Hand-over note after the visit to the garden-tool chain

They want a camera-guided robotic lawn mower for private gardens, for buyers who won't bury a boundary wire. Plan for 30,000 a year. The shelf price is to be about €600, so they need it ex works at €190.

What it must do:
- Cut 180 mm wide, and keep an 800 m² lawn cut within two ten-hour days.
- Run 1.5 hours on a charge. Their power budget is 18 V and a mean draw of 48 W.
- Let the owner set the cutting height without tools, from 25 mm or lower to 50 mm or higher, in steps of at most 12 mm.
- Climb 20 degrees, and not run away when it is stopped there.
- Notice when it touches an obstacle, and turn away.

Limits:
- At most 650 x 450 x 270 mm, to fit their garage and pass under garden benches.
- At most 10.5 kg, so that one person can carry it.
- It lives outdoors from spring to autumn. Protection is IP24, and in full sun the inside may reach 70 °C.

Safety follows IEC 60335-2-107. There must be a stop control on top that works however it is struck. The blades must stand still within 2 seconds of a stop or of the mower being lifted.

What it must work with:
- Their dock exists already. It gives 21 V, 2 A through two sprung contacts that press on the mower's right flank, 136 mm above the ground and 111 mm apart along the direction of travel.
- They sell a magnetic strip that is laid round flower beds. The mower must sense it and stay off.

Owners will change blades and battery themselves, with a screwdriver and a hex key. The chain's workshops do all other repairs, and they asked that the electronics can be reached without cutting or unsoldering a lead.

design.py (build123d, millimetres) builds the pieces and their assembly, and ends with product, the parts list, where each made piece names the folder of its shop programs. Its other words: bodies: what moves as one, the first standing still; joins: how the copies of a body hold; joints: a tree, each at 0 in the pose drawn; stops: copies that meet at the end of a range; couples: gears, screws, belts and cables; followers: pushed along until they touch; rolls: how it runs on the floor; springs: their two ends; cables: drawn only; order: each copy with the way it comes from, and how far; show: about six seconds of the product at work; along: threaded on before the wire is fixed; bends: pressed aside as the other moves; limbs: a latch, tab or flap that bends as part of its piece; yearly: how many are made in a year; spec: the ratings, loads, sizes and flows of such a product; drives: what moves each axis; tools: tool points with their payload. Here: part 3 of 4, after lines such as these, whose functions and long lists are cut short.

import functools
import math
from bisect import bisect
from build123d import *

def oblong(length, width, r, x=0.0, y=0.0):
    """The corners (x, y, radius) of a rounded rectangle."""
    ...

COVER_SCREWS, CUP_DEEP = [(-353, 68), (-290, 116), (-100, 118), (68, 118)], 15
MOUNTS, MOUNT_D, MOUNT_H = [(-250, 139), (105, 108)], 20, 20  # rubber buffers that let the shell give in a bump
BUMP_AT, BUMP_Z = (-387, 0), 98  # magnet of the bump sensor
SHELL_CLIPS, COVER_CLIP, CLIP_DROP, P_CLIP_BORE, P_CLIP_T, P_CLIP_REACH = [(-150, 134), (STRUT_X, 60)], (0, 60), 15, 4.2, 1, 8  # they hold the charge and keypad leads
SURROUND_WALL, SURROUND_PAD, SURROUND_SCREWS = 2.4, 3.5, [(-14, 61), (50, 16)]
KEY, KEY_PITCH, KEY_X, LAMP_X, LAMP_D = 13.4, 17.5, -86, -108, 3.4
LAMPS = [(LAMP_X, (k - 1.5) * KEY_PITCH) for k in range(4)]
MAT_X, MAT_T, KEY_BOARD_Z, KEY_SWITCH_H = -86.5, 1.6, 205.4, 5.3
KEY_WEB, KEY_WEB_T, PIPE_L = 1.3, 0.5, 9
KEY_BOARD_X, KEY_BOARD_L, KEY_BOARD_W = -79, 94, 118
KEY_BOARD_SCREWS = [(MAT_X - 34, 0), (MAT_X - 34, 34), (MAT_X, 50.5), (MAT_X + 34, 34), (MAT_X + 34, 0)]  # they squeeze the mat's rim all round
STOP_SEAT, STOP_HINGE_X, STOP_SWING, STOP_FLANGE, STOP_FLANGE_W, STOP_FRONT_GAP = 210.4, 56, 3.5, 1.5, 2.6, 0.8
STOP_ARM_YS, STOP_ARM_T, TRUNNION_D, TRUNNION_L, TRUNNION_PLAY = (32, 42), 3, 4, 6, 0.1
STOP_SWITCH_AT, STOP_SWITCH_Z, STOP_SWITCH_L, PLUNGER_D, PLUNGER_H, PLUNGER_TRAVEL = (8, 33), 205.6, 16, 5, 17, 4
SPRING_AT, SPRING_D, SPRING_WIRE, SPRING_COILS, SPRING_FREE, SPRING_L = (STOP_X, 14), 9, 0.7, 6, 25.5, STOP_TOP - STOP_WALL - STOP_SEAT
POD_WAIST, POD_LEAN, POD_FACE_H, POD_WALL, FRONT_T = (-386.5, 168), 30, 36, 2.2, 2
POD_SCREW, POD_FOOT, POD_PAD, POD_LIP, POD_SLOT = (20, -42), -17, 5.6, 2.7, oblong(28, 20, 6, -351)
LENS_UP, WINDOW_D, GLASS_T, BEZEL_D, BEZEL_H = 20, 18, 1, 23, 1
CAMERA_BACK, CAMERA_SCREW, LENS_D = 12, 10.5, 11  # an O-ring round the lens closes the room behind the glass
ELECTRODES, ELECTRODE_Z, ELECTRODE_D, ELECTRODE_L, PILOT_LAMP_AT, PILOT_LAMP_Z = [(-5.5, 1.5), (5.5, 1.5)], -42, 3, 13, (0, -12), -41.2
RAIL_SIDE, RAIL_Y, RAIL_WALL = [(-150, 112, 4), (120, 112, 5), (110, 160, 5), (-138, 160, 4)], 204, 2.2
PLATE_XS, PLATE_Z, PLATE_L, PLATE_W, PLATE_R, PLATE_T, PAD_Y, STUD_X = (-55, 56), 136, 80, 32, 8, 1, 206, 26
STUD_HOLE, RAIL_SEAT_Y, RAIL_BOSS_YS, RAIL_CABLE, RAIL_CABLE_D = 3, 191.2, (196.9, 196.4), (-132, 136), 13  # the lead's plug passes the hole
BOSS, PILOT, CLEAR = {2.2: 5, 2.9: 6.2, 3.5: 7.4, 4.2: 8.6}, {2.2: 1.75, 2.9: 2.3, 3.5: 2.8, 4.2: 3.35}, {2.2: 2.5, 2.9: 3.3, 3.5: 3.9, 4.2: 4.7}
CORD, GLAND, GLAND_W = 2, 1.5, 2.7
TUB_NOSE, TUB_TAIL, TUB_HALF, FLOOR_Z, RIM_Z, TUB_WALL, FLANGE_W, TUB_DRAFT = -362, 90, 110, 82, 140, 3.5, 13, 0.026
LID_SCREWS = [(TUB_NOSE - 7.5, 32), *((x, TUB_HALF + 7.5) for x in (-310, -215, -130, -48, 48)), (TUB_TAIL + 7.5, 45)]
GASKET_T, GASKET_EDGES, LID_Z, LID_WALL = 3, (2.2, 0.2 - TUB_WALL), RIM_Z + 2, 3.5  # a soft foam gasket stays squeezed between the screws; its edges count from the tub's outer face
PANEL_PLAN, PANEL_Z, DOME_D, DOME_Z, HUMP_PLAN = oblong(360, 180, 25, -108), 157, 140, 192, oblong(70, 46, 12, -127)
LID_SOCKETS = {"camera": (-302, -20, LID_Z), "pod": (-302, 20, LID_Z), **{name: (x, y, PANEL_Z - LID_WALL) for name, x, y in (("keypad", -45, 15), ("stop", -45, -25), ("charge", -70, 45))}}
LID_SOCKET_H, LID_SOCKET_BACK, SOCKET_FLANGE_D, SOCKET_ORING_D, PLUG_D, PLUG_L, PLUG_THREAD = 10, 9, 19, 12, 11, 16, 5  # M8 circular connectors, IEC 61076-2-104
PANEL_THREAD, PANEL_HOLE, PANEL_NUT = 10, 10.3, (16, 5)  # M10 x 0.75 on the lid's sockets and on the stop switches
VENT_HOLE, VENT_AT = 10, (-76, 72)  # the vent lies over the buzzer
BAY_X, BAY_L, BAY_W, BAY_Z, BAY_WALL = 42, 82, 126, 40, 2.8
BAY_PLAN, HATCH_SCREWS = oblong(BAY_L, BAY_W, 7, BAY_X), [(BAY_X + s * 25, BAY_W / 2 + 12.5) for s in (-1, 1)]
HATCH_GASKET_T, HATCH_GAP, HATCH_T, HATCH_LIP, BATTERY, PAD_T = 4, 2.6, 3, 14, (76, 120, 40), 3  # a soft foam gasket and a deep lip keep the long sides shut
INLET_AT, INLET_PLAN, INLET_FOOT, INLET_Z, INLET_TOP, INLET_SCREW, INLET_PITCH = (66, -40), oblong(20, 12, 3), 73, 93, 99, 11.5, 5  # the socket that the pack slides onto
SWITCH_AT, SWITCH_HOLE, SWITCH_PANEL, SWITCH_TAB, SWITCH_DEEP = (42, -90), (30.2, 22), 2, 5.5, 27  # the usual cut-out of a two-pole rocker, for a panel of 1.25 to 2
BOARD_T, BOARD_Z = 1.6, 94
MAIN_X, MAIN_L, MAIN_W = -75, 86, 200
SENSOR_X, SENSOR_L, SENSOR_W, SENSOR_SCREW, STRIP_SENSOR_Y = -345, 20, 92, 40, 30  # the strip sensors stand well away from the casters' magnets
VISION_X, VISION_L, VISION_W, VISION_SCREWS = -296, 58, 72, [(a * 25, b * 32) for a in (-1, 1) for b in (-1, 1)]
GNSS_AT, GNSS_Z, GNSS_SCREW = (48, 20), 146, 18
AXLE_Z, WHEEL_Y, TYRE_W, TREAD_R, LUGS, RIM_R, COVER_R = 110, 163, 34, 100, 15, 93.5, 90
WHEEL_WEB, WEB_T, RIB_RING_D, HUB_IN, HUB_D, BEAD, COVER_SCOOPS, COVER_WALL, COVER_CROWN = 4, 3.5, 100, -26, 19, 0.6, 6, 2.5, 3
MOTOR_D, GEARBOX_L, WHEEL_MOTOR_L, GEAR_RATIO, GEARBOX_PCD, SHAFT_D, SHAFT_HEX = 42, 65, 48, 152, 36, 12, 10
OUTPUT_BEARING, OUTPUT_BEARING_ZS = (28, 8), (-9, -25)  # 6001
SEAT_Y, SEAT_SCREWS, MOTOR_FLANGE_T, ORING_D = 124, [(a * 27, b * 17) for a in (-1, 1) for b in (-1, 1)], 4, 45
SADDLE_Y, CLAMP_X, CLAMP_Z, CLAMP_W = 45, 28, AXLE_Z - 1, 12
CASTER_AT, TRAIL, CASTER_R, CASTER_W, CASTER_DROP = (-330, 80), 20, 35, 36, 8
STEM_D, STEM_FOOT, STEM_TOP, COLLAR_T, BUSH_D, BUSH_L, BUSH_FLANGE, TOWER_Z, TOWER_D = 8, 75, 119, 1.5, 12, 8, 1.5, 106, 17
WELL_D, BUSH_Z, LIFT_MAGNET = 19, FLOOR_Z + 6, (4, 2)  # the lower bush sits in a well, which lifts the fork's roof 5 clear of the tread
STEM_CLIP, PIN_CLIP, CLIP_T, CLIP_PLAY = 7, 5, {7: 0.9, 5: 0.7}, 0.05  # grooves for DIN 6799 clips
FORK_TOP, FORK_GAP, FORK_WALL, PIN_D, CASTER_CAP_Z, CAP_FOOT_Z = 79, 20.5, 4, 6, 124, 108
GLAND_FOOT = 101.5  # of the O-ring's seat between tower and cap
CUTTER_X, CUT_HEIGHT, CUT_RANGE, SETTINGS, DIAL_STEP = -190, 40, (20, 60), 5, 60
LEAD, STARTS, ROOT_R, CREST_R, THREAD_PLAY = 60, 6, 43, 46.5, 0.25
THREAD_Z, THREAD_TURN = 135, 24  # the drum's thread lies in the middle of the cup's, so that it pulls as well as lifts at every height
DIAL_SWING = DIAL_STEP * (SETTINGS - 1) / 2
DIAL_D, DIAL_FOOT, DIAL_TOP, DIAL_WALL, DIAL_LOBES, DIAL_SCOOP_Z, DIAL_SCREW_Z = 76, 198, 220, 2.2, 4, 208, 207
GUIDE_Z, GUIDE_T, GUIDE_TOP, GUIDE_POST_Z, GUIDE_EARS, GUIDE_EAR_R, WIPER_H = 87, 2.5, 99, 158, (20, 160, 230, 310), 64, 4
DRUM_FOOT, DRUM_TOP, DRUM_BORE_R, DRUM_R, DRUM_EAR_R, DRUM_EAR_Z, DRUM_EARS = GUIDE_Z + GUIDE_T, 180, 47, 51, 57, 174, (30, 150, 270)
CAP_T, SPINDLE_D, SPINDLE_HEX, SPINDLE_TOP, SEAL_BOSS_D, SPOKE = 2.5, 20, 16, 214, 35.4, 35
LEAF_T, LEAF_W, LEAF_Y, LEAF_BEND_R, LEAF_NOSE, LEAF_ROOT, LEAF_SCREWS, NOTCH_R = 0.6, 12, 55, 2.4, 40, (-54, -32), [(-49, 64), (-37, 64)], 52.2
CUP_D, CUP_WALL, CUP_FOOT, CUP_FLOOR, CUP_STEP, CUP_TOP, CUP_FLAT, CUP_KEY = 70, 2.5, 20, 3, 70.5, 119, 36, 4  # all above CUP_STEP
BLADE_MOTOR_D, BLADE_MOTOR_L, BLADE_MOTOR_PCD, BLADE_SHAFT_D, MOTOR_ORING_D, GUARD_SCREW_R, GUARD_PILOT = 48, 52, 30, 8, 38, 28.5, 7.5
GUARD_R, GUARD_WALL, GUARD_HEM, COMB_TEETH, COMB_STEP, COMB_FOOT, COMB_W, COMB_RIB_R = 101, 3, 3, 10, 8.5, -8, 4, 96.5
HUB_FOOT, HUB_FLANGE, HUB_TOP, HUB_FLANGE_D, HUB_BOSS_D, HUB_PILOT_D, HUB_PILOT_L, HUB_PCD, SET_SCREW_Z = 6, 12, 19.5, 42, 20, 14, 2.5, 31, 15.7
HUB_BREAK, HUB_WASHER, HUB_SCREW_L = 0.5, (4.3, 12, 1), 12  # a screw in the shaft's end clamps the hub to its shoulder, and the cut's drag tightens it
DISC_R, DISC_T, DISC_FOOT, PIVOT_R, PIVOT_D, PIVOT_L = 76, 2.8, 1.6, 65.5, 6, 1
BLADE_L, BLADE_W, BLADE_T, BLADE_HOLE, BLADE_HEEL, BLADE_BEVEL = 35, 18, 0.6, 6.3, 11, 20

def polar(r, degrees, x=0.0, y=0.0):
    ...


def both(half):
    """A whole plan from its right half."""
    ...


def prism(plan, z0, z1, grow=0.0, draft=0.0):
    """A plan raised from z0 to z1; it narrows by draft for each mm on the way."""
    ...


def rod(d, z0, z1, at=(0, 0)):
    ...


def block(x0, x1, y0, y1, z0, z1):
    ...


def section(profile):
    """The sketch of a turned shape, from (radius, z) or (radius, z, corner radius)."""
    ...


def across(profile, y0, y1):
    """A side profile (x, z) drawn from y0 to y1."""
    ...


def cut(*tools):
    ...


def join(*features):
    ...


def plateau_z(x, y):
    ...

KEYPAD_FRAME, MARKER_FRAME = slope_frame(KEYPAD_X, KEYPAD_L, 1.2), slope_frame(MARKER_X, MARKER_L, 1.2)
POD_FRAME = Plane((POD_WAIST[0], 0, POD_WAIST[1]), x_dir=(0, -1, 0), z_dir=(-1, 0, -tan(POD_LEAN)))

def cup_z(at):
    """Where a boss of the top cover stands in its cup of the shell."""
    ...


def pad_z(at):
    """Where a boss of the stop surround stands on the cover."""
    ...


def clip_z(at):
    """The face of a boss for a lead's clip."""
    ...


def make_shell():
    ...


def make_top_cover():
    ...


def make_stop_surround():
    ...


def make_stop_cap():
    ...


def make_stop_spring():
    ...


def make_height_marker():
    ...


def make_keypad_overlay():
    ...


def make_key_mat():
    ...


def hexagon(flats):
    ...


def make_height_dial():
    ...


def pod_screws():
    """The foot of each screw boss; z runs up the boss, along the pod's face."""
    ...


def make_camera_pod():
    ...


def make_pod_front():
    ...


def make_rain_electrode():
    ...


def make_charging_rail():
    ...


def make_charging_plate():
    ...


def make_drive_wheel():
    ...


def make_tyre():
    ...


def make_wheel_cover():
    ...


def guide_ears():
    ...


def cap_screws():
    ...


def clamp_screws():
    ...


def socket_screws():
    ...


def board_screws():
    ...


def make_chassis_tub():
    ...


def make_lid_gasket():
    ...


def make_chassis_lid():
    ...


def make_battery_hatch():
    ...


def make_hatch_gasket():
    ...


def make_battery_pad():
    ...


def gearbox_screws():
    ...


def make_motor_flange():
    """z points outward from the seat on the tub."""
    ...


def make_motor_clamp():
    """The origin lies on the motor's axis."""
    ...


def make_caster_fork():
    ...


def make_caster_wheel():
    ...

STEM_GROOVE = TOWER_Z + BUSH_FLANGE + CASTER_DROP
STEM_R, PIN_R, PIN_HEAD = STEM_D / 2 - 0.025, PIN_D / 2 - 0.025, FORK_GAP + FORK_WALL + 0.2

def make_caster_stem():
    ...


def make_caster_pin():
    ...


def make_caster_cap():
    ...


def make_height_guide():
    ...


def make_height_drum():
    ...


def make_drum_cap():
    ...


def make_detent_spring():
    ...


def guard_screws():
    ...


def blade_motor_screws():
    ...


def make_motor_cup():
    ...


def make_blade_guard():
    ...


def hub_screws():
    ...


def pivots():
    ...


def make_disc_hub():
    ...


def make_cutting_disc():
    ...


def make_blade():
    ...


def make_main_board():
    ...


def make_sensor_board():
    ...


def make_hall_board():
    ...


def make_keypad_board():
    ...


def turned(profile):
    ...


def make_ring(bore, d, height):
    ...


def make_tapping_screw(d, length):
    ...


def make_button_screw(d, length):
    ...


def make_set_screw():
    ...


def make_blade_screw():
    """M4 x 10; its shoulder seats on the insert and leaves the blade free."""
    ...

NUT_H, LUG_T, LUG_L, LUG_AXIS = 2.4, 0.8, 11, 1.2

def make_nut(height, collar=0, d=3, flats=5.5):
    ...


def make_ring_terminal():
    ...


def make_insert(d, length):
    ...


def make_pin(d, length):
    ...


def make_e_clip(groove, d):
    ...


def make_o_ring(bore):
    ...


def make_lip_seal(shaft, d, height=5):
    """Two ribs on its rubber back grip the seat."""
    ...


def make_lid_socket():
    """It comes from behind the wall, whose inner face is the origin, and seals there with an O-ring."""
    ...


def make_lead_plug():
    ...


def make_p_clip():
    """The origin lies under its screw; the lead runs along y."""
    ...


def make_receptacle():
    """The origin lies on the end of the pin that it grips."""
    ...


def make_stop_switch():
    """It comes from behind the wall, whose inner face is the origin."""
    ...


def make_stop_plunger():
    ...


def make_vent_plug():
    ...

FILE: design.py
def make_caster_bush():
    bore = STEM_D / 2 + 0.03
    return turned([(bore, -BUSH_L), (BUSH_D / 2 - 0.4, -BUSH_L), (BUSH_D / 2, 0.8 - BUSH_L), (BUSH_D / 2, 0), (7.5, 0), (7.5, BUSH_FLANGE), (bore + 0.4, BUSH_FLANGE), (bore, BUSH_FLANGE - 0.4)])


def make_shell_buffer():
    r = MOUNT_D / 2
    return turned([(0, 10), (2.5, 10), (2.5, 0), (r, 0), (r, 3), (r - 2, MOUNT_H / 2, 8), (r, MOUNT_H - 3), (r, MOUNT_H), (2.5, MOUNT_H), (2.5, MOUNT_H + 9), (0, MOUNT_H + 9)])


MOTOR_BACK, STAGES_Z = -GEARBOX_L - WHEEL_MOTOR_L, OUTPUT_BEARING_ZS[1] - 2
SHAFT_END = WHEEL_Y + WHEEL_WEB - WEB_T - SEAT_Y


def make_gearbox_housing():
    """The origin lies on its mounting face."""
    with BuildPart() as housing:
        revolve(section([(4.5, -GEARBOX_L), (MOTOR_D / 2, -GEARBOX_L), (MOTOR_D / 2, 0), (12.5, 0), (12.5, 2), (6.3, 2), (6.3, -0.5), (12, -0.5), (12, STAGES_Z), (18, STAGES_Z),
                         (18, 2 - GEARBOX_L), (4.5, 2 - GEARBOX_L)]), Axis.Z)
        cut(*(rod(4, -9, 0, at) for at in gearbox_screws()), *(rod(OUTPUT_BEARING[0], z, z + OUTPUT_BEARING[1]) for z in OUTPUT_BEARING_ZS))
    return housing.part


def make_gearbox_output():
    """Three planet stages as one block, and the wheel's shaft."""
    flats = WHEEL_Y + HUB_IN - SEAT_Y - 0.5
    with BuildPart() as output:
        stages = [(0, 22.5), (4.4, 22.5), (4.4, 30), (17.5, 30), (17.5, 22), (6, 22), (6, 20), (17.5, 20), (17.5, 12), (6, 12), (6, 10), (17.5, 10), (17.5, 0.2), (SHAFT_D / 2, 0.2)]
        revolve(section([*((r, STAGES_Z - deep) for r, deep in stages), (SHAFT_D / 2, flats), (0, flats)]), Axis.Z)
        add(prism(hexagon(SHAFT_HEX), flats, SHAFT_END))
        cut(rod(5, SHAFT_END - 12, SHAFT_END))
    return output.part


def make_wheel_motor_stator():
    return turned([(r, MOTOR_BACK + z, *corner) for r, z, *corner in ((0, 0), (MOTOR_D / 2, 0, 1), (MOTOR_D / 2, WHEEL_MOTOR_L), (2.53, WHEEL_MOTOR_L), (2.53, 43), (11, 43), (11, 7), (2.53, 7), (2.53, 2), (0, 2))])


def make_wheel_motor_rotor():
    return turned([(r, MOTOR_BACK + z) for r, z in ((0, 2.2), (2.5, 2.2), (2.5, 7.2), (10.5, 7.2), (10.5, 42.8), (2.5, 42.8), (2.5, 49), (4, 49), (4, 63), (0, 63))])


MOTOR_FACE, SHAFT_FOOT = CUP_FOOT + CUP_FLOOR, HUB_FOOT - HUB_PILOT_L + 0.5
MOTOR_TOP = MOTOR_FACE + BLADE_MOTOR_L


def make_blade_motor_stator():
    with BuildPart() as stator:
        revolve(section([(5.3, MOTOR_FACE - 2), (11, MOTOR_FACE - 2), (11, MOTOR_FACE), (BLADE_MOTOR_D / 2, MOTOR_FACE), (BLADE_MOTOR_D / 2, MOTOR_TOP, 2), (0, MOTOR_TOP), (0, MOTOR_TOP - 2), (11, MOTOR_TOP - 2),
                         (11, MOTOR_TOP - 9), (12.5, MOTOR_TOP - 9), (12.5, MOTOR_FACE + 9), (11, MOTOR_FACE + 9), (11, MOTOR_FACE + 2), (5.3, MOTOR_FACE + 2)]), Axis.Z)
        cut(*(rod(4, MOTOR_FACE, MOTOR_FACE + 7.5, at) for at in blade_motor_screws()))
    return stator.part


def make_blade_motor_rotor():
    r, foot = BLADE_SHAFT_D / 2 - 0.005, SHAFT_FOOT
    with BuildPart() as rotor:
        revolve(section([(0, foot), (r - 0.5, foot), (r, foot + 0.5), (r, HUB_TOP), (5, HUB_TOP), (5, MOTOR_FACE + 1.8), (r, MOTOR_FACE + 1.8), (r, MOTOR_FACE + 9.2), (12, MOTOR_FACE + 9.2), (12, MOTOR_TOP - 9.2),
                         (r, MOTOR_TOP - 9.2), (r, MOTOR_TOP - 2.5), (0, MOTOR_TOP - 2.5)]), Axis.Z)
        cut(block(-5, 5, BLADE_SHAFT_D / 2 - 0.5, 5, foot, HUB_TOP - 1), rod(4, foot, foot + HUB_SCREW_L))
    return rotor.part


def contact_blades(spare=0):
    """Thermistor, minus and plus; the pack's sprung contacts grip their faces."""
    return [block(x - 0.4, x + 0.4, -3 - spare, 3 + spare, INLET_FOOT - 6 - spare, INLET_FOOT) for x in (-INLET_PITCH, 0, INLET_PITCH)]

def make_battery():
    with BuildPart() as battery:
        Box(*BATTERY, align=(Align.CENTER, Align.CENTER, Align.MIN))
        fillet(battery.edges().filter_by(Axis.Z), 6)
        with Locations((INLET_AT[0] - BAY_X, INLET_AT[1], -BAY_Z)):
            cut(prism(INLET_PLAN, INLET_FOOT - 1, FLOOR_Z, 0.5), *contact_blades(1))
    return battery.part


def make_battery_socket():
    with BuildPart() as socket:
        join(prism(INLET_PLAN, INLET_FOOT + 1.5, INLET_TOP), prism(INLET_PLAN, INLET_FOOT + 1.5, INLET_FOOT, 0, 1), prism(oblong(9, 2 * INLET_SCREW + 7, 3), INLET_Z, INLET_Z + 2), *contact_blades())
        cut(*(rod(CLEAR[2.9], INLET_Z, INLET_Z + 2, (0, s * INLET_SCREW)) for s in (-1, 1)))
    return socket.part


def make_main_switch():
    """A sprung arm at each end catches behind the thinned floor of the tub."""
    x, y = (size / 2 - 0.15 for size in SWITCH_HOLE)
    with BuildPart() as switch:
        join(prism(oblong(33, 25, 1.5), 0, 2), block(-x, x, -y, y, -18, 0), across([(-12, 2), (12, 2), (12, 6.5), (-12, 3)], -9, 9))
        with GridLocations(2 * SWITCH_TAB, 2 * SWITCH_TAB, 2, 2):
            add(block(-0.4, 0.4, -3.15, 3.15, -SWITCH_DEEP, -18))
        for s in (-1, 1):
            cut(block(s * (x - 2), s * x, -6, 6, -13, -0.5))
            add(across([(s * (x - 0.9), -13), (s * x, -13), (s * (x + 0.8), -SWITCH_PANEL), (s * x, -SWITCH_PANEL), (s * x, -1), (s * (x - 0.9), -1)], -5, 5))
    return switch.part


def make_camera_module():
    """A potted case; the origin lies on the front face of its flange, under the lens."""
    with BuildPart() as camera:
        add(prism(oblong(25, 24, 2), -BOARD_T, 0))
        join(prism(oblong(15, 15, 1), 0, 5), rod(LENS_D + 4.4, 0, CAMERA_BACK - GLAND), rod(LENS_D, 5, CAMERA_BACK + 0.6), prism(oblong(15.6, 19, 2, 0, -1.5), -BOARD_T - 4.4, -BOARD_T))
        cut(*(rod(2.4, -BOARD_T, 0, (x, 0)) for x in (-CAMERA_SCREW, CAMERA_SCREW)))
    return camera.part


def make_pilot_lamp():
    with BuildPart() as lamp:
        revolve(section([(0, 0), (1.9, 0), (1.9, 1), (1.5, 1), (1.5, 5.16, 1.4), (0, 5.16)]), Axis.Z)
        join(*(block(x - 0.25, x + 0.25, -0.25, 0.25, -4, 0) for x in (-1.25, 1.25)))
    return lamp.part


def make_vision_computer():
    with BuildPart() as computer:
        add(prism(oblong(VISION_L, VISION_W, 3), 0, BOARD_T))
        join(block(-17, 17, -24, 24, BOARD_T, 6), *(block(-17, 17, y - 0.7, y + 0.7, 6, 20) for y in range(-23, 24, 5)), *(block(x - 2.5, x + 2.5, y - 6, y + 6, BOARD_T, 7) for x, y in ((-24, -8), (-24, 8), (24, -14))))
        cut(*(rod(3.2, 0, BOARD_T, at) for at in VISION_SCREWS))
    return computer.part


def make_satellite_receiver():
    with BuildPart() as receiver:
        add(prism(oblong(28, 44, 2), -BOARD_T, 0))
        join(prism(oblong(25, 25, 3), 0, 4), block(-14, -9, -5, 5, -BOARD_T - 4, -BOARD_T))
        cut(*(rod(3.2, -BOARD_T, 0, (0, y)) for y in (-GNSS_SCREW, GNSS_SCREW)))
    return receiver.part


# ---- Places

UP, DOWN, AHEAD, BACK, LEFT, RIGHT = (0, 0, 1), (0, 0, -1), (-1, 0, 0), (1, 0, 0), (0, -1, 0), (0, 1, 0)
SIDES = (-1, 1)  # left, right
CUTTER, AXIS = Pos(CUTTER_X, 0, CUT_HEIGHT), Pos(CUTTER_X, 0, 0)
CAMERA = POD_FRAME.location * Pos(0, LENS_UP, -CAMERA_BACK)
HALL_TOP, BOARD_TOP = CASTER_CAP_Z + BOARD_T, BOARD_Z + BOARD_T


def above(at, z):
    return Pos(*at, z)


def below(at, z):
    return Pos(*at, z) * Rot(180, 0, 0)


def outward(side, y, x=0, z=AXLE_Z):
    """A place whose z points out of that side of the mower."""
    return Plane((x, side * y, z), x_dir=BACK, z_dir=(0, side, 0)).location


def caster(side):
    return Pos(CASTER_AT[0], side * CASTER_AT[1], 0)


def caster_axle(side):
    return caster(side) * outward(1, 0, TRAIL, CASTER_R)


ELECTRODE_PLACES, LAMP_PLACE = [POD_FRAME.location * below(at, ELECTRODE_Z) for at in ELECTRODES], POD_FRAME.location * below(PILOT_LAMP_AT, PILOT_LAMP_Z)
RECEPTACLE_PLACES = [place * Pos(0, 0, -ELECTRODE_L) for place in ELECTRODE_PLACES]
CLIP_PLACES = [*(below(at, clip_z(at)) for at in SHELL_CLIPS), below(COVER_CLIP, clip_z(COVER_CLIP)) * Rot(0, 0, -90)]
STUDS = [(x + s * STUD_X, PLATE_Z) for x in PLATE_XS for s in (-1, 1)]
TERMINALS, LUG_Y = STUDS[::2], PAD_Y - RAIL_WALL - NUT_H

if __name__ == "__main__":
    once = functools.cache(lambda make, *sizes: make(*sizes))
    tapping = functools.partial(once, make_tapping_screw)
    button = functools.partial(once, make_button_screw)
    panel_nut = make_nut(PANEL_NUT[1], 0, PANEL_THREAD, PANEL_NUT[0])
    assembly = Compound(children=[
        Pos() * make_chassis_tub(),  # Chassis tub-1
        Pos() * make_top_cover(),  # Top cover-1
        Pos() * make_stop_surround(),  # Stop surround-1
        Pos() * make_stop_cap(),  # Stop cap-1
        *[above(at, STOP_SEAT) * once(make_stop_spring) for at in both([SPRING_AT])],  # Stop spring
        *[above(at, STOP_SWITCH_Z) * once(make_stop_switch) for at in both([STOP_SWITCH_AT])],  # Stop switch
        *[above(at, STOP_SWITCH_Z) * once(make_stop_plunger) for at in both([STOP_SWITCH_AT])],  # Stop plunger
        *[above(at, STOP_SEAT) * panel_nut for at in both([STOP_SWITCH_AT])],  # Switch nut
        MARKER_FRAME.location * make_height_marker(),  # Height marker-1
        KEYPAD_FRAME.location * make_keypad_overlay(),  # Keypad overlay-1
        Pos() * make_key_mat(),  # Key mat-1
        *[below(at, plateau_z(LAMP_X, 0) - 0.5) * once(make_pin, LAMP_D, PIPE_L) for at in LAMPS],  # Light pipe
        above((KEY_BOARD_X, 0), KEY_BOARD_Z - BOARD_T) * make_keypad_board(),  # Keypad board-1
        Pos() * make_camera_pod(),  # Camera pod-1
        POD_FRAME.location * make_pod_front(),  # Pod front-1
        POD_FRAME.location * Pos(0, LENS_UP, FRONT_T - GLASS_T) * make_pin(WINDOW_D, GLASS_T),  # Camera window-1
        CAMERA * make_camera_module(),  # Camera module-1
        CAMERA * Pos(0, 0, CAMERA_BACK - GLAND / 2) * make_o_ring(LENS_D),  # Lens O-ring-1
        *[CAMERA * below((x, 0), -BOARD_T) * tapping(2.2, 6.5) for x in (-CAMERA_SCREW, CAMERA_SCREW)],  # Camera screw
        *[place * once(make_rain_electrode) for place in ELECTRODE_PLACES],  # Rain electrode
        *[place * once(make_receptacle) for place in RECEPTACLE_PLACES],  # Electrode receptacle
        LAMP_PLACE * make_pilot_lamp(),  # Pilot lamp-1
        *[foot * below((0, 0), -POD_PAD) * tapping(2.9, 16) for foot in pod_screws()],  # Pod screw
        *[below(at, cup_z(at) - 2.5) * tapping(3.5, 9.5) for at in both(COVER_SCREWS)],  # Cover screw
        *[below(at, pad_z(at) - SURROUND_PAD) * tapping(2.9, 9.5) for at in both(SURROUND_SCREWS)],  # Surround screw
        *[below(at, KEY_BOARD_Z - BOARD_T) * tapping(2.9, 9.5) for at in both(KEY_BOARD_SCREWS)],  # Keypad screw
        *[place * once(make_p_clip) for place in CLIP_PLACES],  # Lead clip
        *[place * Pos(0, 0, 2 * P_CLIP_T) * tapping(2.9, 9.5) for place in CLIP_PLACES],  # Clip screw
        Pos() * make_charging_rail(),  # Charging rail-1
        *[outward(1, PAD_Y, x, PLATE_Z) * once(make_charging_plate) for x in PLATE_XS],  # Charging plate
        *[outward(-1, -PAD_Y - PLATE_T, *at) * once(make_pin, 3, 8) for at in STUDS],  # Plate stud
        *[outward(-1, RAIL_WALL - PAD_Y, *at) * once(make_nut, NUT_H, 1.6) for at in STUDS[1::2]],  # Lock nut
        *[outward(-1, RAIL_WALL - PAD_Y, *at) * once(make_nut, NUT_H) for at in TERMINALS],  # Plate nut
        *[outward(-1, -LUG_Y, *at) * once(make_ring_terminal) for at in TERMINALS],  # Ring terminal
        *[outward(-1, LUG_T - LUG_Y, *at) * once(make_nut, 1.5) for at in TERMINALS],  # Terminal nut
        *[outward(-1, -RAIL_SEAT_Y, x, PLATE_Z) * tapping(3.5, 13) for x in PLATE_XS],  # Rail screw
        *[below(at, RIM_Z + MOUNT_H) * once(make_insert, 5, 10) for at in both(MOUNTS)],  # Post insert
        *[above(at, RIM_Z) * once(make_shell_buffer) for at in both(MOUNTS)],  # Shell buffer
        *[below(at, RIM_Z - 3) * once(make_ring, 5.3, 10, 1) for at in both(MOUNTS)],  # Buffer washer
        *[below(at, RIM_Z - 4) * button(5, 12) for at in both(MOUNTS)],  # Buffer screw
        above(BUMP_AT, BUMP_Z) * make_pin(10, 5),  # Bump magnet-1
        above((0, 0), RIM_Z) * make_lid_gasket(),  # Lid gasket-1
        Pos() * make_chassis_lid(),  # Chassis lid-1
        *[above(at, LID_Z + LID_WALL) * tapping(4.2, 16) for at in both(LID_SCREWS)],  # Lid screw
        *[Pos(*at) * once(make_lid_socket) for at in LID_SOCKETS.values()],  # Lid socket
        *[Pos(x, y, z - GLAND / 2) * once(make_o_ring, SOCKET_ORING_D) for x, y, z in LID_SOCKETS.values()],  # Socket O-ring
        *[Pos(x, y, z + LID_WALL) * panel_nut for x, y, z in LID_SOCKETS.values()],  # Socket nut
        *[Pos(x, y, z + LID_SOCKET_H) * once(make_lead_plug) for x, y, z in LID_SOCKETS.values()],  # Lead plug
        above(VENT_AT, PANEL_Z - LID_WALL) * make_vent_plug(),  # Vent plug-1
        above(GNSS_AT, GNSS_Z) * make_satellite_receiver(),  # Satellite receiver-1
        *[below((GNSS_AT[0], GNSS_AT[1] + s * GNSS_SCREW), GNSS_Z - BOARD_T) * tapping(2.9, 9.5) for s in SIDES],  # Receiver screw
        above((MAIN_X, 0), BOARD_Z) * make_main_board(),  # Main board-1
        above((SENSOR_X, 0), BOARD_Z) * make_sensor_board(),  # Sensor board-1
        above((VISION_X, 0), BOARD_Z) * make_vision_computer(),  # Vision computer-1
        *[above(at, BOARD_TOP) * tapping(2.9, 9.5) for at in board_screws()],  # Board screw
        *[caster(s) * Pos(0, 0, CASTER_CAP_Z) * once(make_hall_board) for s in SIDES],  # Hall board
        above(INLET_AT, 0) * make_battery_socket(),  # Battery socket-1
        *[above(at, INLET_Z + 2) * tapping(2.9, 9.5) for at in socket_screws()],  # Socket screw
        above((BAY_X, 0), BAY_Z) * make_battery(),  # Battery-1
        above((BAY_X, 14), BAY_Z + BATTERY[2] - 0.5) * make_battery_pad(),  # Battery pad-1
        above((BAY_X, 0), BAY_Z - HATCH_GAP) * make_hatch_gasket(),  # Hatch gasket-1
        Pos() * make_battery_hatch(),  # Battery hatch-1
        *[below(at, BAY_Z - HATCH_GAP - HATCH_T) * tapping(4.2, 16) for at in both(HATCH_SCREWS)],  # Hatch screw
        below(SWITCH_AT, FLOOR_Z) * make_main_switch(),  # Main switch-1
        *[outward(s, SEAT_Y) * once(make_wheel_motor_stator) for s in SIDES],  # Wheel motor stator
        *[outward(s, SEAT_Y) * once(make_wheel_motor_rotor) for s in SIDES],  # Wheel motor rotor
        *[outward(s, SEAT_Y) * once(make_gearbox_housing) for s in SIDES],  # Gearbox housing
        *[outward(s, SEAT_Y) * once(make_gearbox_output) for s in SIDES],  # Gearbox output
        *[outward(s, SEAT_Y + z) * once(make_ring, SHAFT_D + 0.04, *OUTPUT_BEARING) for s in SIDES for z in OUTPUT_BEARING_ZS],  # Gearbox bearing
        *[outward(s, SEAT_Y) * once(make_motor_flange) for s in SIDES],  # Motor flange
        *[outward(s, SEAT_Y + GLAND / 2) * once(make_o_ring, ORING_D) for s in SIDES],  # Flange O-ring
        *[outward(s, SEAT_Y + MOTOR_FLANGE_T) * once(make_lip_seal, SHAFT_D, SHAFT_D + 10) for s in SIDES],  # Shaft seal
        *[outward(s, SEAT_Y) * above(at, MOTOR_FLANGE_T) * button(4, 10) for s in SIDES for at in gearbox_screws()],  # Gearbox screw
        *[outward(s, SEAT_Y) * above(at, MOTOR_FLANGE_T) * tapping(4.2, 16) for s in SIDES for at in SEAT_SCREWS],  # Flange screw
        *[Pos(0, s * SADDLE_Y, AXLE_Z) * once(make_motor_clamp) for s in SIDES],  # Motor clamp
        *[above(at, CLAMP_Z + 3) * tapping(3.5, 13) for at in clamp_screws()],  # Clamp screw
        *[outward(s, WHEEL_Y) * once(make_drive_wheel) for s in SIDES],  # Drive wheel
        *[outward(s, WHEEL_Y) * once(make_tyre) for s in SIDES],  # Tyre
        *[outward(s, WHEEL_Y) * once(make_wheel_cover) for s in SIDES],  # Wheel cover
        *[outward(s, WHEEL_Y + WHEEL_WEB) * once(make_ring, 5.3, 10, 1) for s in SIDES],  # Wheel washer
        *[outward(s, WHEEL_Y + WHEEL_WEB + 1) * button(5, 12) for s in SIDES],  # Wheel screw
        *[caster(s) * once(make_caster_fork) for s in SIDES],  # Caster fork
        *[caster(s) * once(make_caster_stem) for s in SIDES],  # Caster stem
        *[caster_axle(s) * once(make_caster_wheel) for s in SIDES],  # Caster wheel
        *[caster_axle(s) * once(make_caster_pin) for s in SIDES],  # Caster pin
        *[caster_axle(s) * Pos(0, 0, PIN_HEAD) * once(make_e_clip, PIN_CLIP, 11) for s in SIDES],  # Pin clip
        *[caster(s) * Pos(0, 0, STEM_GROOVE) * Rot(0, 0, 90 * s) * once(make_e_clip, STEM_CLIP, 14) for s in SIDES],  # Stem clip
        *[caster(s) * place * once(make_caster_bush) for s in SIDES for place in (below((0, 0), BUSH_Z), above((0, 0), TOWER_Z))],  # Caster bush
        *[caster(s) * Pos(0, 0, STEM_TOP) * once(make_pin, *LIFT_MAGNET) for s in SIDES],  # Lift magnet
        *[caster(s) * Pos(0, 0, GLAND_FOOT + CORD / 2 - 0.1) * once(make_o_ring, TOWER_D) for s in SIDES],  # Tower O-ring
        *[caster(s) * once(make_caster_cap) for s in SIDES],  # Caster cap
        *[above(at, HALL_TOP) * tapping(2.9, 25) for at in cap_screws()],  # Cap screw
        AXIS * make_height_dial(),  # Height dial-1
        AXIS * Plane((SPINDLE_HEX / 2 + 2.6, 0, DIAL_SCREW_Z), z_dir=BACK).location * tapping(2.9, 9.5),  # Dial screw-1
        AXIS * Pos(0, 0, DOME_Z) * make_lip_seal(SPINDLE_D, SPINDLE_D + 10),  # Spindle seal-1
        AXIS * make_drum_cap(),  # Drum cap-1
        *[AXIS * above(polar(DRUM_EAR_R, angle), DRUM_EAR_Z + CAP_T) * tapping(2.9, 9.5) for angle in DRUM_EARS],  # Drum screw
        AXIS * make_height_drum(),  # Height drum-1
        AXIS * make_height_guide(),  # Height guide-1
        *[above(at, GUIDE_TOP) * tapping(4.2, 13) for at in guide_ears()],  # Guide screw
        AXIS * make_detent_spring(),  # Detent spring-1
        *[AXIS * above(at, GUIDE_TOP + LEAF_T) * tapping(2.9, 6.5) for at in LEAF_SCREWS],  # Detent screw
        AXIS * Pos(0, 0, GUIDE_Z - WIPER_H) * make_lip_seal(CUP_D, CUP_D + 8, WIPER_H),  # Cup wiper-1
        CUTTER * make_motor_cup(),  # Motor cup-1
        CUTTER * Pos(0, 0, MOTOR_FACE - GLAND / 2) * make_o_ring(MOTOR_ORING_D),  # Motor O-ring-1
        CUTTER * make_blade_motor_stator(),  # Blade motor stator-1
        CUTTER * make_blade_motor_rotor(),  # Blade motor rotor-1
        *[CUTTER * Pos(0, 0, z) * once(make_ring, BLADE_SHAFT_D + 0.03, 22, 7) for z in (MOTOR_FACE + 2, MOTOR_TOP - 9)],  # Blade motor bearing
        *[CUTTER * below(at, CUP_FOOT) * button(4, 8) for at in blade_motor_screws()],  # Motor screw
        CUTTER * make_blade_guard(),  # Blade guard-1
        *[CUTTER * below(at, CUP_FOOT - GUARD_WALL) * tapping(2.9, 9.5) for at in guard_screws()],  # Guard screw
        CUTTER * make_disc_hub(),  # Disc hub-1
        CUTTER * outward(1, BLADE_SHAFT_D / 2 + 5.5, 0, SET_SCREW_Z) * make_set_screw(),  # Hub set screw-1
        CUTTER * below((0, 0), HUB_FOOT - HUB_PILOT_L) * make_ring(*HUB_WASHER),  # Hub washer-1
        CUTTER * below((0, 0), HUB_FOOT - HUB_PILOT_L - HUB_WASHER[2]) * button(4, HUB_SCREW_L),  # Hub screw-1
        CUTTER * make_cutting_disc(),  # Cutting disc-1
        *[CUTTER * below(at, HUB_FOOT - DISC_T) * button(4, 8) for at in hub_screws()],  # Disc screw
        *[CUTTER * below(at, PIVOT_L) * once(make_insert, 4, 8) for at in pivots()],  # Disc insert
        *[CUTTER * above(at, 0) * Rot(0, 0, 120 * k) * once(make_blade) for k, at in enumerate(pivots())],  # Blade
        *[CUTTER * below(at, 0) * once(make_blade_screw) for at in pivots()],  # Blade screw
        Pos() * make_shell(),  # Shell-1
    ])


# ---- The product

def made(material, finish, *names, **more):
    return {name: {"folder": name.lower().replace(" ", "_"), "material": material, "finish": finish, **more} for name in names}


def standard(size, *names):
    return {name: {"bought": size, "material": "stainless steel 304", "finish": "stainless steel"} for name in names}


def unit(title, material, finish, grams, threads=(), **more):
    return {"bought": title, "material": material, "finish": finish, "grams": grams, **({"threads": list(threads)} if threads else {}), **more}


def tapped(d, at, z0, z1, male=False):
    return {"male": male, "d": d, "pitch": {4: 0.7, 5: 0.8, 8: 1, 10: 0.75}[d], "from": [*at, z0], "to": [*at, z1]}


def copies(name, first, last=None):
    return [f"{name}-{k}" for k in (range(first, last + 1) if last else range(1, first + 1))]


def put(names, way=None, travel=0, **more):
    return {"put": [names] if isinstance(names, str) else names, **({"from": list(way), "travel": travel} if way else {}), **more}


def group(name, *steps):
    return {"group": name, "steps": list(steps)}


def cable(d, colour, *points):
    """Points are (place, way) on the frame, or (place, way, body)."""
    return {"d": d, "finish": f"{colour} plastic", "through": [[p[2] if p[2:] else "frame", list(p[0]), list(p[1])] for p in points]}


def plugged(at, z, shift=(0, 0)):
    """A lead that comes down from z into a socket on one of the tub's boards."""
    x, y = at[0] + shift[0], at[1] + shift[1]
    return ((x, y, z), DOWN), ((x, y, BOARD_TOP), DOWN)


def lid_plug(name, shift=(0, 0)):
    """The end of one of the shell's leads."""
    x, y, z = LID_SOCKETS[name]
    return (x + shift[0], y + shift[1], z + LID_SOCKET_H + PLUG_L), DOWN


def lid_socket(name, shift=(0, 0)):
    """The start of its lead inside the tub."""
    x, y, z = LID_SOCKETS[name]
    return (x + shift[0], y + shift[1], z - LID_SOCKET_BACK), DOWN


def clipped(k, way, up=0):
    """A lead that runs through a clip."""
    middle = (CLIP_PLACES[k] * Pos(P_CLIP_REACH, 0, P_CLIP_BORE / 2 + P_CLIP_T - up)).position
    return [(middle + Vector(way) * step, way) for step in (-4, 4)]


BLACK, TURQUOISE = "#26282b plastic", "#5fd6d6 plastic"
GEARMOTOR = f"42 mm brushless planetary gearbox motor 18 V 25 W, {GEAR_RATIO}:1, Hall sensors, two 6001 output bearings"
BLADE_MOTOR = "48 mm brushless motor 18 V 60 W 3200 rpm, Hall sensors, winding thermistor, 608 bearings"
STOP_SWITCH = "sealed plunger switch IP67, normally closed with positive opening, 24 V 1 A, opens at 1.2 of 4 mm, with leads"

pieces = {
    **made("ABS", BLACK, "Shell", "Top cover", "Stop surround", "Camera pod"),
    **made("ABS", "#141517 plastic", "Pod front", "Charging rail"),
    **made("ASA", "#f0402a plastic", "Stop cap"),
    **made("ASA", TURQUOISE, "Height dial", "Wheel cover"),
    **made("PC", "#c8283c plastic", "Height marker"),
    **made("PET", "#1b2028 plastic", "Keypad overlay"),
    **made("silicone", "#f2f2ee plastic", "Key mat"),  # 40 Shore A
    **made("PP-GF30", "#1e1f21 plastic", "Chassis tub", "Chassis lid", "Battery hatch", "Blade guard", "Caster cap"),
    **made("PA6-GF30", "#303236 plastic", "Motor flange", "Motor clamp", "Caster fork", "Height guide", "Motor cup", "Cutting disc", "Drum cap"),
    **made("PP", "#1e1f21 plastic", "Drive wheel", "Caster wheel"),
    **made("acetal (POM)", "#3c3e42 plastic", "Height drum"),
    **made("TPE", "black rubber", "Tyre"),
    **made("foam", "black foam", "Lid gasket", "Hatch gasket"),  # soft closed-cell EPDM
    **made("foam", "dark grey foam", "Battery pad"),
    **made("stainless steel 304", "stainless steel", "Rain electrode", "Caster stem", "Caster pin", "Stop spring"),
    **made("stainless steel 420", "stainless steel", "Blade"),
    **made("stainless spring steel 301", "stainless steel", "Detent spring", flexible=True),
    **made("brass C260", "nickel", "Charging plate"),
    **made("aluminium 6061-T6", "aluminium", "Disc hub"),
    **made("FR4", "green plastic", "Main board", "Sensor board", "Hall board", "Keypad board"),
    **standard("TAPPING 2.2x6.5", "Camera screw"),
    **standard("TAPPING 2.9x6.5", "Detent screw"),
    **standard("TAPPING 2.9x9.5", "Keypad screw", "Clip screw", "Socket screw", "Surround screw", "Receiver screw", "Board screw", "Dial screw", "Drum screw", "Guard screw"),
    **standard("TAPPING 2.9x25", "Cap screw"),
    **standard("TAPPING 3.5x9.5", "Cover screw"),
    **standard("TAPPING 3.5x13", "Clamp screw", "Rail screw"),
    **standard("TAPPING 2.9x16", "Pod screw"),
    **standard("TAPPING 4.2x13", "Guide screw"),
    **standard("TAPPING 4.2x16", "Lid screw", "Hatch screw", "Flange screw"),
    **standard("ISO7380 M4x8", "Motor screw", "Disc screw"),  # bought with a locking patch
    **standard(f"ISO7380 M4x{HUB_SCREW_L}", "Hub screw"),  # bought with a locking patch
    **standard("ISO7380 M5x12", "Wheel screw", "Buffer screw"),  # bought with a locking patch
    **standard("ISO4026 M4x6", "Hub set screw"),  # bought with a locking patch
    **standard("ISO7089 M5", "Wheel washer", "Buffer washer"),
    **standard("ISO4032 M3", "Plate nut"),
    **standard("ISO4035 M3", "Terminal nut"),
    **standard("ISO4035 M10x0.75", "Socket nut", "Switch nut"),
    **standard("ISO10511 M3", "Lock nut"),
    **standard("STUD M3x8", "Plate stud"),
    **standard(f"DIN6799 {PIN_CLIP}", "Pin clip"),
    **standard(f"DIN6799 {STEM_CLIP}", "Stem clip"),
    "Disc insert": {"bought": "INSERT M4x8"},
    "Post insert": {"bought": "INSERT M5x10"},
    "Lift magnet": {"bought": "MAGNET {}x{}".format(*LIFT_MAGNET)},
    "Bump magnet": {"bought": "MAGNET 10x5"},
    **{f"{name} O-ring": {"bought": f"ORING {bore}x{CORD}"} for name, bore in (("Flange", ORING_D), ("Tower", TOWER_D), ("Motor", MOTOR_ORING_D), ("Lens", LENS_D), ("Socket", SOCKET_ORING_D))},
    "Pilot lamp": {"bought": "LED 3", "finish": "green plastic"},  # its legs are sealed in glue-lined sleeves
    "Hub washer": unit("large washer ISO 7093 M4", "stainless steel 304", "stainless steel", 0.8),
    "Gearbox screw": unit("button head sealing screw M4x10 with locking patch", "stainless steel 304", "stainless steel", 1.4, [tapped(4, (0, 0), 0, -10, True)]),  # the O-ring under its head is not drawn
    "Blade screw": unit("mower blade shoulder screw M4x10 with locking patch", "stainless steel 304", "stainless steel", 2, [tapped(4, (0, 0), -PIVOT_L, -10, True)]),
    "Wheel motor stator": unit(GEARMOTOR, "steel", "zinc steel", 230),
    "Wheel motor rotor": unit(GEARMOTOR, "steel", "blackened steel", 80),
    "Gearbox housing": unit(GEARMOTOR, "steel", "blackened steel", 250, [tapped(4, at, 0, -9) for at in gearbox_screws()]),
    "Gearbox output": unit(GEARMOTOR, "steel", "steel", 180, [tapped(5, (0, 0), SHAFT_END, SHAFT_END - 12)]),
    "Gearbox bearing": unit(GEARMOTOR, "steel", "steel", 21),
    "Blade motor stator": unit(BLADE_MOTOR, "steel", "aluminium", 360, [tapped(4, at, MOTOR_FACE, MOTOR_FACE + 7.5) for at in blade_motor_screws()]),
    "Blade motor rotor": unit(BLADE_MOTOR, "steel", "steel", 125, [tapped(4, (0, 0), SHAFT_FOOT, SHAFT_FOOT + HUB_SCREW_L)]),
    "Blade motor bearing": unit(BLADE_MOTOR, "steel", "steel", 12),
    "Battery": unit("lithium-ion battery pack 18 V 4 Ah (5S2P 18650) with protection board and thermistor", "plastic", "blue plastic", 640),
    "Battery socket": unit("keyed 3-pole battery blade connector 20 A, panel mount", "plastic", "black plastic", 8),
    "Main switch": unit("sealed snap-in rocker switch, two poles, 20 A 24 V, IP65 with panel gasket", "plastic", "black plastic", 18),  # its gasket is not drawn
    "Stop switch": unit(STOP_SWITCH, "plastic", "black plastic", 7, [tapped(PANEL_THREAD, (0, 0), 0, 11.5, True)]),
    "Stop plunger": unit(STOP_SWITCH, "plastic", "white plastic", 0.5),
    # each pair has its own number of poles and fits no other: charge 3, stop 4, camera 5, keypad 6, pod 8; they are drawn alike
    "Lid socket": unit("keyed M8 panel socket IP67, rear mounting, with lead", "brass", "nickel", 8,
                       [tapped(PANEL_THREAD, (0, 0), 0, LID_SOCKET_H, True), tapped(8, (0, 0), LID_SOCKET_H, LID_SOCKET_H - PLUG_THREAD - 1)]),
    "Lead plug": unit("keyed M8 plug IP67, moulded on its lead", "plastic", "black plastic", 4, [tapped(8, (0, 0), 0, -PLUG_THREAD, True)]),
    "Lead clip": unit("nylon P-clip for a 4 mm lead", "PA6", "black plastic", 0.3),
    "Electrode receptacle": unit("crimp bullet receptacle for a 3 mm pin, sleeved", "brass", "tin", 0.4),
    "Ring terminal": unit("crimp ring terminal M3 for 0.75 mm2", "copper", "tin", 0.4),
    "Camera module": unit("sealed HD camera module IP67 with potted lead, 135 degree lens, 5 V 0.8 W", "plastic", "black plastic", 11),
    "Camera window": unit("glass window 18 x 1", "glass", "clear", 1),
    "Light pipe": unit(f"round light pipe {LAMP_D} x {PIPE_L}", "PC", "clear", 0.1),
    "Vision computer": unit("vision computer module 5 V 5 W with heat sink, Wi-Fi and Bluetooth", "aluminium", "aluminium", 70),
    "Satellite receiver": unit("GNSS receiver module with patch antenna 3.3 V 0.1 W", "plastic", "beige plastic", 16),
    "Shell buffer": unit("rubber buffer 20 x 20, M5 stud and M5 socket", "rubber NR", "black rubber", 16, [tapped(5, (0, 0), 0, 10), tapped(5, (0, 0), MOUNT_H, MOUNT_H + 9, True)]),
    "Shaft seal": unit("radial shaft seal 12 x 22 x 5", "rubber NBR", "black rubber", 3),
    "Spindle seal": unit("radial shaft seal 20 x 30 x 5", "rubber NBR", "black rubber", 4),
    "Cup wiper": unit("rod wiper seal 70 x 78 x 4", "rubber NBR", "black rubber", 9),
    "Vent plug": unit("snap-in membrane vent 10", "TPE", "black rubber", 1),
    "Caster bush": unit("flanged plain bush 8 x 12 x 8, ribbed outside", "acetal (POM)", "white plastic", 1),  # its 0.2 gripping ribs are not drawn
}

bodies = {
    "frame": ["Chassis tub-1"],
    "dial": ["Height drum-1", "Drum cap-1", *copies("Drum screw", 3), "Height dial-1", "Dial screw-1"],
    "cutter": ["Motor cup-1", "Motor O-ring-1", "Blade motor stator-1", *copies("Blade motor bearing", 2), *copies("Motor screw", 4), "Blade guard-1", *copies("Guard screw", 4)],
    "disc": ["Blade motor rotor-1", "Disc hub-1", "Hub set screw-1", "Hub washer-1", "Hub screw-1", "Cutting disc-1", *copies("Disc screw", 3), *copies("Disc insert", 3), *copies("Blade screw", 3)],
    "stop button": ["Stop cap-1"],
    **{f"stop plunger {k}": [f"Stop plunger-{k}"] for k in (1, 2)},
    **{f"blade {k}": [f"Blade-{k}"] for k in (1, 2, 3)},
}

joins = [
    ["Height marker-1", "Top cover-1", "glue"], ["Keypad overlay-1", "Top cover-1", "glue"], ["Pod front-1", "Camera pod-1", "glue"], ["Camera window-1", "Pod front-1", "glue"],
    ["Pilot lamp-1", "Camera pod-1", "glue"], ["Bump magnet-1", "Shell-1", "glue"], ["Battery pad-1", "Battery-1", "glue"],
    ["Main switch-1", "Chassis tub-1", "snap"], ["Spindle seal-1", "Chassis lid-1", "press"], ["Cup wiper-1", "Chassis tub-1", "press"],
    *([name, "Camera pod-1", "press"] for name in copies("Rain electrode", 2)),
    *([f"Electrode receptacle-{k}", f"Rain electrode-{k}", "press"] for k in (1, 2)),
    *([name, "Key mat-1", "press"] for name in copies("Light pipe", len(LAMPS))),
    *([name, "Shell-1", "press"] for name in copies("Post insert", 4)),  # knurled, and melted in with a hot tip
    *([name, "Cutting disc-1", "press"] for name in copies("Disc insert", 3)),  # knurled, and melted in with a hot tip
    *([name, "Chassis tub-1", "press"] for name in copies("Caster bush", 4)),
    *([f"Plate stud-{k + 1}", f"Charging plate-{k // 2 + 1}", "press"] for k in range(4)),
]
joints = [
    {"name": "height dial", "type": "hinge", "on": "frame", "moves": "dial", "at": [CUTTER_X, 0, DOME_Z - 4], "axis": UP, "range": [-DIAL_SWING, DIAL_SWING], "holds_by": ["Detent spring-1", "Height drum-1"]},
    {"name": "cutting height", "type": "slide", "on": "frame", "moves": "cutter", "at": [CUTTER_X, 0, THREAD_Z], "axis": UP, "range": [h - CUT_HEIGHT for h in CUT_RANGE]},
    {"name": "cutting disc", "type": "hinge", "on": "cutter", "moves": "disc", "at": [CUTTER_X, 0, CUT_HEIGHT + MOTOR_FACE + 5], "axis": UP},
    {"name": "stop", "type": "hinge", "on": "frame", "moves": "stop button", "at": [STOP_HINGE_X, STOP_ARM_YS[0] - TRUNNION_L / 2, STOP_SEAT], "axis": LEFT, "range": [0, STOP_SWING]},
    *({"name": f"stop plunger {k + 1}", "type": "slide", "on": "frame", "moves": f"stop plunger {k + 1}", "at": [*at, STOP_SEAT + 3], "axis": DOWN, "range": [0, PLUNGER_TRAVEL]}
      for k, at in enumerate(both([STOP_SWITCH_AT]))),
    *({"name": f"blade {k + 1}", "type": "hinge", "on": "disc", "moves": f"blade {k + 1}", "at": [CUTTER_X + x, y, CUT_HEIGHT + BLADE_T / 2], "axis": UP} for k, (x, y) in enumerate(pivots())),
]
stops = [
    *({"joint": "height dial", "at": at, "between": ["Height drum-1", "Height guide-1"]} for at in (-DIAL_SWING, DIAL_SWING)),
    {"joint": "stop", "at": 0, "between": ["Stop cap-1", "Stop surround-1"]}, {"joint": "stop", "at": STOP_SWING, "between": ["Stop cap-1", "Top cover-1"]},
    *({"joint": f"stop plunger {k}", "at": at, "between": [f"Stop plunger-{k}", f"Stop switch-{k}"]} for k in (1, 2) for at in (0, PLUNGER_TRAVEL)),
]
followers = [{"joint": f"stop plunger {k}", "between": [f"Stop plunger-{k}", "Stop cap-1"], "toward": -1} for k in (1, 2)]
couples = [{"follows": "cutting height", "drive": "height dial", "ratio": -LEAD / 360, "starts": STARTS, "between": ["Motor cup-1", "Height drum-1"]}]
drives = [{"joint": "cutting disc", "by": ["Blade motor stator-1", "Blade motor rotor-1"], "rated": 0.18, "peak": 0.36, "speed": 3200 * 6}]
rolling, drive_steps, caster_steps, wheel_steps = [], [], [], []

for k, side, hand in ((1, -1, "left"), (2, 1, "right")):
    out, swivel = (0, side, 0), [CASTER_AT[0], side * CASTER_AT[1]]
    bodies[f"{hand} wheel"] = [f"{name}-{k}" for name in ("Gearbox output", "Drive wheel", "Tyre", "Wheel cover", "Wheel washer", "Wheel screw")]
    bodies[f"{hand} rotor"] = [f"Wheel motor rotor-{k}"]
    bodies[f"{hand} caster"] = [f"{name}-{k}" for name in ("Caster fork", "Caster stem", "Caster pin", "Pin clip", "Stem clip", "Lift magnet")]
    bodies[f"{hand} caster wheel"] = [f"Caster wheel-{k}"]
    joins += [[f"Tyre-{k}", f"Drive wheel-{k}", "overmould"], [f"Wheel cover-{k}", f"Drive wheel-{k}", "snap"], [f"Shaft seal-{k}", f"Motor flange-{k}", "press"],
              [f"Caster stem-{k}", f"Caster fork-{k}", "press"], [f"Lift magnet-{k}", f"Caster stem-{k}", "glue"]]
    joints += [
        {"name": f"{hand} wheel", "type": "hinge", "on": "frame", "moves": f"{hand} wheel", "at": [0, side * (SEAT_Y - 5), AXLE_Z], "axis": LEFT},
        {"name": f"{hand} rotor", "type": "hinge", "on": "frame", "moves": f"{hand} rotor", "at": [0, side * (SEAT_Y - GEARBOX_L - 3), AXLE_Z], "axis": LEFT},
        {"name": f"{hand} swivel", "type": "turn-slide", "on": "frame", "moves": f"{hand} caster", "at": [*swivel, BUSH_Z + BUSH_L / 2], "axis": DOWN, "range": {"slide": [0, CASTER_DROP]}, "holds_by": "load", "lifted": True},
        {"name": f"{hand} caster wheel", "type": "hinge", "on": f"{hand} caster", "moves": f"{hand} caster wheel", "at": [swivel[0] + TRAIL, swivel[1], CASTER_R], "axis": LEFT},
    ]
    stops += [{"joint": f"{hand} swivel.slide", "at": 0, "between": [f"Caster stem-{k}", f"Caster bush-{2 * k - 1}"]},
              {"joint": f"{hand} swivel.slide", "at": CASTER_DROP, "between": [f"Stem clip-{k}", f"Caster bush-{2 * k}"]}]
    couples.append({"follows": f"{hand} rotor", "drive": f"{hand} wheel", "ratio": GEAR_RATIO, "between": [f"Wheel motor rotor-{k}", f"Gearbox output-{k}"], "unit": True})
    drives.append({"joint": f"{hand} wheel", "by": [f"Wheel motor stator-{k}", f"Wheel motor rotor-{k}"], "rated": 3.2, "peak": 6, "speed": 180})
    rolling += [[f"{hand} wheel", f"Tyre-{k}"], [f"{hand} caster wheel", f"Caster wheel-{k}"]]
    drive_steps += [
        group(f"{hand} drive", put([f"{name}-{k}" for name in ("Gearbox housing", "Gearbox output", "Wheel motor stator", "Wheel motor rotor")] + copies("Gearbox bearing", 2 * k - 1, 2 * k)),
              put(f"Motor flange-{k}", out, 50), put(f"Shaft seal-{k}", out, 45), put(copies("Gearbox screw", 4 * k - 3, 4 * k), out, 20), put(f"Flange O-ring-{k}", (0, -side, 0), 125)),
        put(f"@{hand} drive", out, 125), put(copies("Flange screw", 4 * k - 3, 4 * k), out, 25), put(f"Motor clamp-{k}", UP, 40)]
    caster_steps += [
        put(f"Caster bush-{2 * k - 1}", DOWN, 20), put(f"Caster bush-{2 * k}", UP, 40),
        group(f"{hand} caster", put(f"Caster fork-{k}"), put(f"Caster stem-{k}", UP, 20), put(f"Lift magnet-{k}", UP, 10), put(f"Caster wheel-{k}", DOWN, 50),
              put(f"Caster pin-{k}", LEFT, 60), put(f"Pin clip-{k}", AHEAD, 15)),
        put(f"@{hand} caster", DOWN, 45), put(f"Stem clip-{k}", path=[[0, -side * 20, 0], [0, 0, 30]]), put(f"Tower O-ring-{k}", UP, 40), put(f"Caster cap-{k}", UP, 40), put(f"Hall board-{k}", UP, 20)]
    wheel_steps += [
        group(f"{hand} wheel", put(f"Drive wheel-{k}"), put(f"Tyre-{k}", out, 40)),  # the tyre is moulded onto the wheel, not slid on
        put(f"@{hand} wheel", out, 35), put(f"Wheel washer-{k}", out, 20), put(f"Wheel screw-{k}", out, 30), put(f"Wheel cover-{k}", out, 20)]

pod_out, pod_back, pod_down = tuple(POD_FRAME.z_dir), tuple(-POD_FRAME.z_dir), tuple(-POD_FRAME.y_dir)
SHELL_LIFT, LID_LIFT = 210, 85
order = [
    put("Chassis tub-1"), put("Cup wiper-1", UP, 60), put("Height guide-1", UP, 60), put(copies("Guide screw", 4), UP, 45),
    group("cutter", put("Motor cup-1"), put("Motor O-ring-1", UP, 100), put(["Blade motor stator-1", "Blade motor rotor-1", *copies("Blade motor bearing", 2)], UP, 120), put(copies("Motor screw", 4), DOWN, 25),
          put("Disc hub-1", DOWN, 20), put("Hub washer-1", DOWN, 10), put("Hub screw-1", DOWN, 20), put("Hub set screw-1", RIGHT, 35)),
    put("@cutter", UP, 120), put("Height drum-1", UP, 75, lead=LEAD, at=[CUTTER_X, 0, THREAD_Z]), put("Drum cap-1", UP, 15), put(copies("Drum screw", 3), UP, 20),
    put("Detent spring-1", path=[[0, 14, 0], [0, 0, 45]]), put(copies("Detent screw", 2), UP, 45),
    put("Blade guard-1", DOWN, 25), put(copies("Guard screw", 4), DOWN, 35),
    group("disc", put("Cutting disc-1"), put(copies("Disc insert", 3), DOWN, 12), put(copies("Blade", 3), DOWN, 10), put(copies("Blade screw", 3), DOWN, 15)),
    put("@disc", DOWN, 25), put(copies("Disc screw", 3), DOWN, 20),
    put("Battery socket-1", UP, 70), put(copies("Socket screw", 2), UP, 60),
    put("Main switch-1", DOWN, 35), put(["Main board-1", "Sensor board-1", "Vision computer-1"], UP, 130), put(copies("Board screw", len(board_screws())), UP, 60),
    *drive_steps, put(copies("Clamp screw", 4), UP, 45), *caster_steps, put(copies("Cap screw", 4), UP, 45),
    group("battery", put("Battery-1"), put("Battery pad-1", UP, 10)), put("@battery", DOWN, 50), put("Hatch gasket-1", DOWN, 10), put("Battery hatch-1", DOWN, 20), put(copies("Hatch screw", 4), DOWN, 20),
    put("Lid gasket-1", UP, 80),
    *(group(f"{name} socket", put(f"Lid socket-{k}"), put(f"Socket O-ring-{k}", UP, 15)) for k, name in enumerate(LID_SOCKETS, 1)),
    group("lid", put("Chassis lid-1"), put("Spindle seal-1", UP, 10), *(put(f"@{name} socket", DOWN, 15) for name in LID_SOCKETS), put(copies("Socket nut", len(LID_SOCKETS)), UP, 12), put("Vent plug-1", UP, 10),
          put("Satellite receiver-1", DOWN, 20), put(copies("Receiver screw", 2), DOWN, 20)),
    put("@lid", UP, LID_LIFT), put(copies("Lid screw", 2 * len(LID_SCREWS)), UP, 25), put("Height dial-1", UP, 20), put("Dial screw-1", BACK, 45), *wheel_steps,
    group("camera", put("Pod front-1"), put("Camera window-1", pod_out, 8), group("lens", put("Camera module-1"), put("Lens O-ring-1", pod_out, 8)),
          put("@lens", pod_back, 18), put(copies("Camera screw", 2), pod_back, 12)),
    group("pod", put("Camera pod-1"), put(copies("Rain electrode", 2), pod_back, 25), put(copies("Electrode receptacle", 2) + ["Pilot lamp-1"], path=[list(POD_FRAME.z_dir * 8), [0, 0, -35]]),
          put("@camera", pod_out, 25)),
    group("cover", put("Top cover-1"), put(["Height marker-1", "Keypad overlay-1"], UP, 10), put("Key mat-1", DOWN, 25), put(copies("Light pipe", len(LAMPS)), UP, 12),
          put("Keypad board-1", DOWN, 25), put(copies("Keypad screw", len(both(KEY_BOARD_SCREWS))), DOWN, 20), put("Lead clip-3", DOWN, 10), put("Clip screw-3", DOWN, 15),
          *(put([f"Stop switch-{k}", f"Stop plunger-{k}"], DOWN, 25) for k in (1, 2)), put(copies("Switch nut", 2), UP, 20),
          put(copies("Stop spring", 2), UP, 10), put("Stop cap-1", UP, 30), put("Stop surround-1", UP, 50),
          put(copies("Surround screw", 4), DOWN, 20), put("@pod", UP, 30), put(copies("Pod screw", 2), pod_down, 25)),
    *(group(f"plate {k}", put(f"Charging plate-{k}"), put(copies("Plate stud", 2 * k - 1, 2 * k), RIGHT, 12)) for k in (1, 2)),
    group("rail", put("Charging rail-1"), put("@plate 1", RIGHT, 12), put("@plate 2", RIGHT, 12), put(copies("Plate nut", 2) + copies("Lock nut", 2), LEFT, 12),
          put(copies("Ring terminal", 2), LEFT, 12), put(copies("Terminal nut", 2), LEFT, 12)),
    group("shell", put("Shell-1"), put(copies("Post insert", 4) + ["Bump magnet-1"], DOWN, 20), put("@rail", RIGHT, 40), put(copies("Rail screw", 2), LEFT, 20),
          put(copies("Lead clip", 2), DOWN, 10), put(copies("Clip screw", 2), DOWN, 15),
          put("@cover", UP, 40), put(copies("Cover screw", 2 * len(COVER_SCREWS)), DOWN, 20), put(copies("Shell buffer", 4), DOWN, 20)),
    put(copies("Lead plug", len(LID_SOCKETS)), UP, 12),  # on the shell's leads, while it is held above the closed chassis
    put("@shell", UP, SHELL_LIFT), put(copies("Buffer washer", 4), DOWN, 20), put(copies("Buffer screw", 4), DOWN, 25),
]

# Supply: 18 V from the 5S2P pack (21 V full, 4 Ah, cut off at 20 A) through its socket, one pole of the 20 A main switch, an XT60 plug and a 20 A fuse on the main board.
# The dock gives 21 V, 2 A through the charging plates, the switch's other pole, a 3 A fuse, a transistor, a shunt and a diode; the controller ends the charge when the pack is full, frozen or hot.
# Behind a power latch (power key or dock on, controller off) a step-down converter gives 5 V, 3 A (vision computer and camera, the motors' Hall sensors), and regulators give 12 V, 1 A (relays,
# gate driver) and 3.3 V, 0.8 A (controller, satellite receiver, keypad, tilt, lift, bump and strip sensors). Each motor has a three-phase driver on the main board and one lead with three
# phases and its Hall sensors: wheels 1.5 A, 3 A peak; blade 4 A, 8 A peak, and a thermistor that turns it down. All three, 14 A at most, are fed by a 16 A relay that closes after a precharge.
# Stop: one closed switch carries that relay's coil current; the other feeds the blade's high sides and the two wheel relays, which at rest short the motors' windings as a brake.
# The controller watches both switches and the motor supply, brakes the blade by shorting its windings, and restarts only when a key is pressed.
# The lift boards, the keypad and the receiver plug into the main board; rain electrodes and pilot lamp into the sensor board; the camera into the vision computer.
# Each of the shell's five leads plugs into a socket on the closed lid, and lies in a loop that is long enough for SHELL_LIFT; the sockets' own leads are long enough for LID_LIFT.
LEAD_TOP = DRUM_TOP + CAP_T + 3
pack = lambda shift: ((INLET_AT[0] + shift, INLET_AT[1], INLET_TOP), UP)
tab = lambda a, b, way: ((SWITCH_AT[0] + a * SWITCH_TAB, SWITCH_AT[1] + b * SWITCH_TAB, FLOOR_Z + SWITCH_DEEP), way)
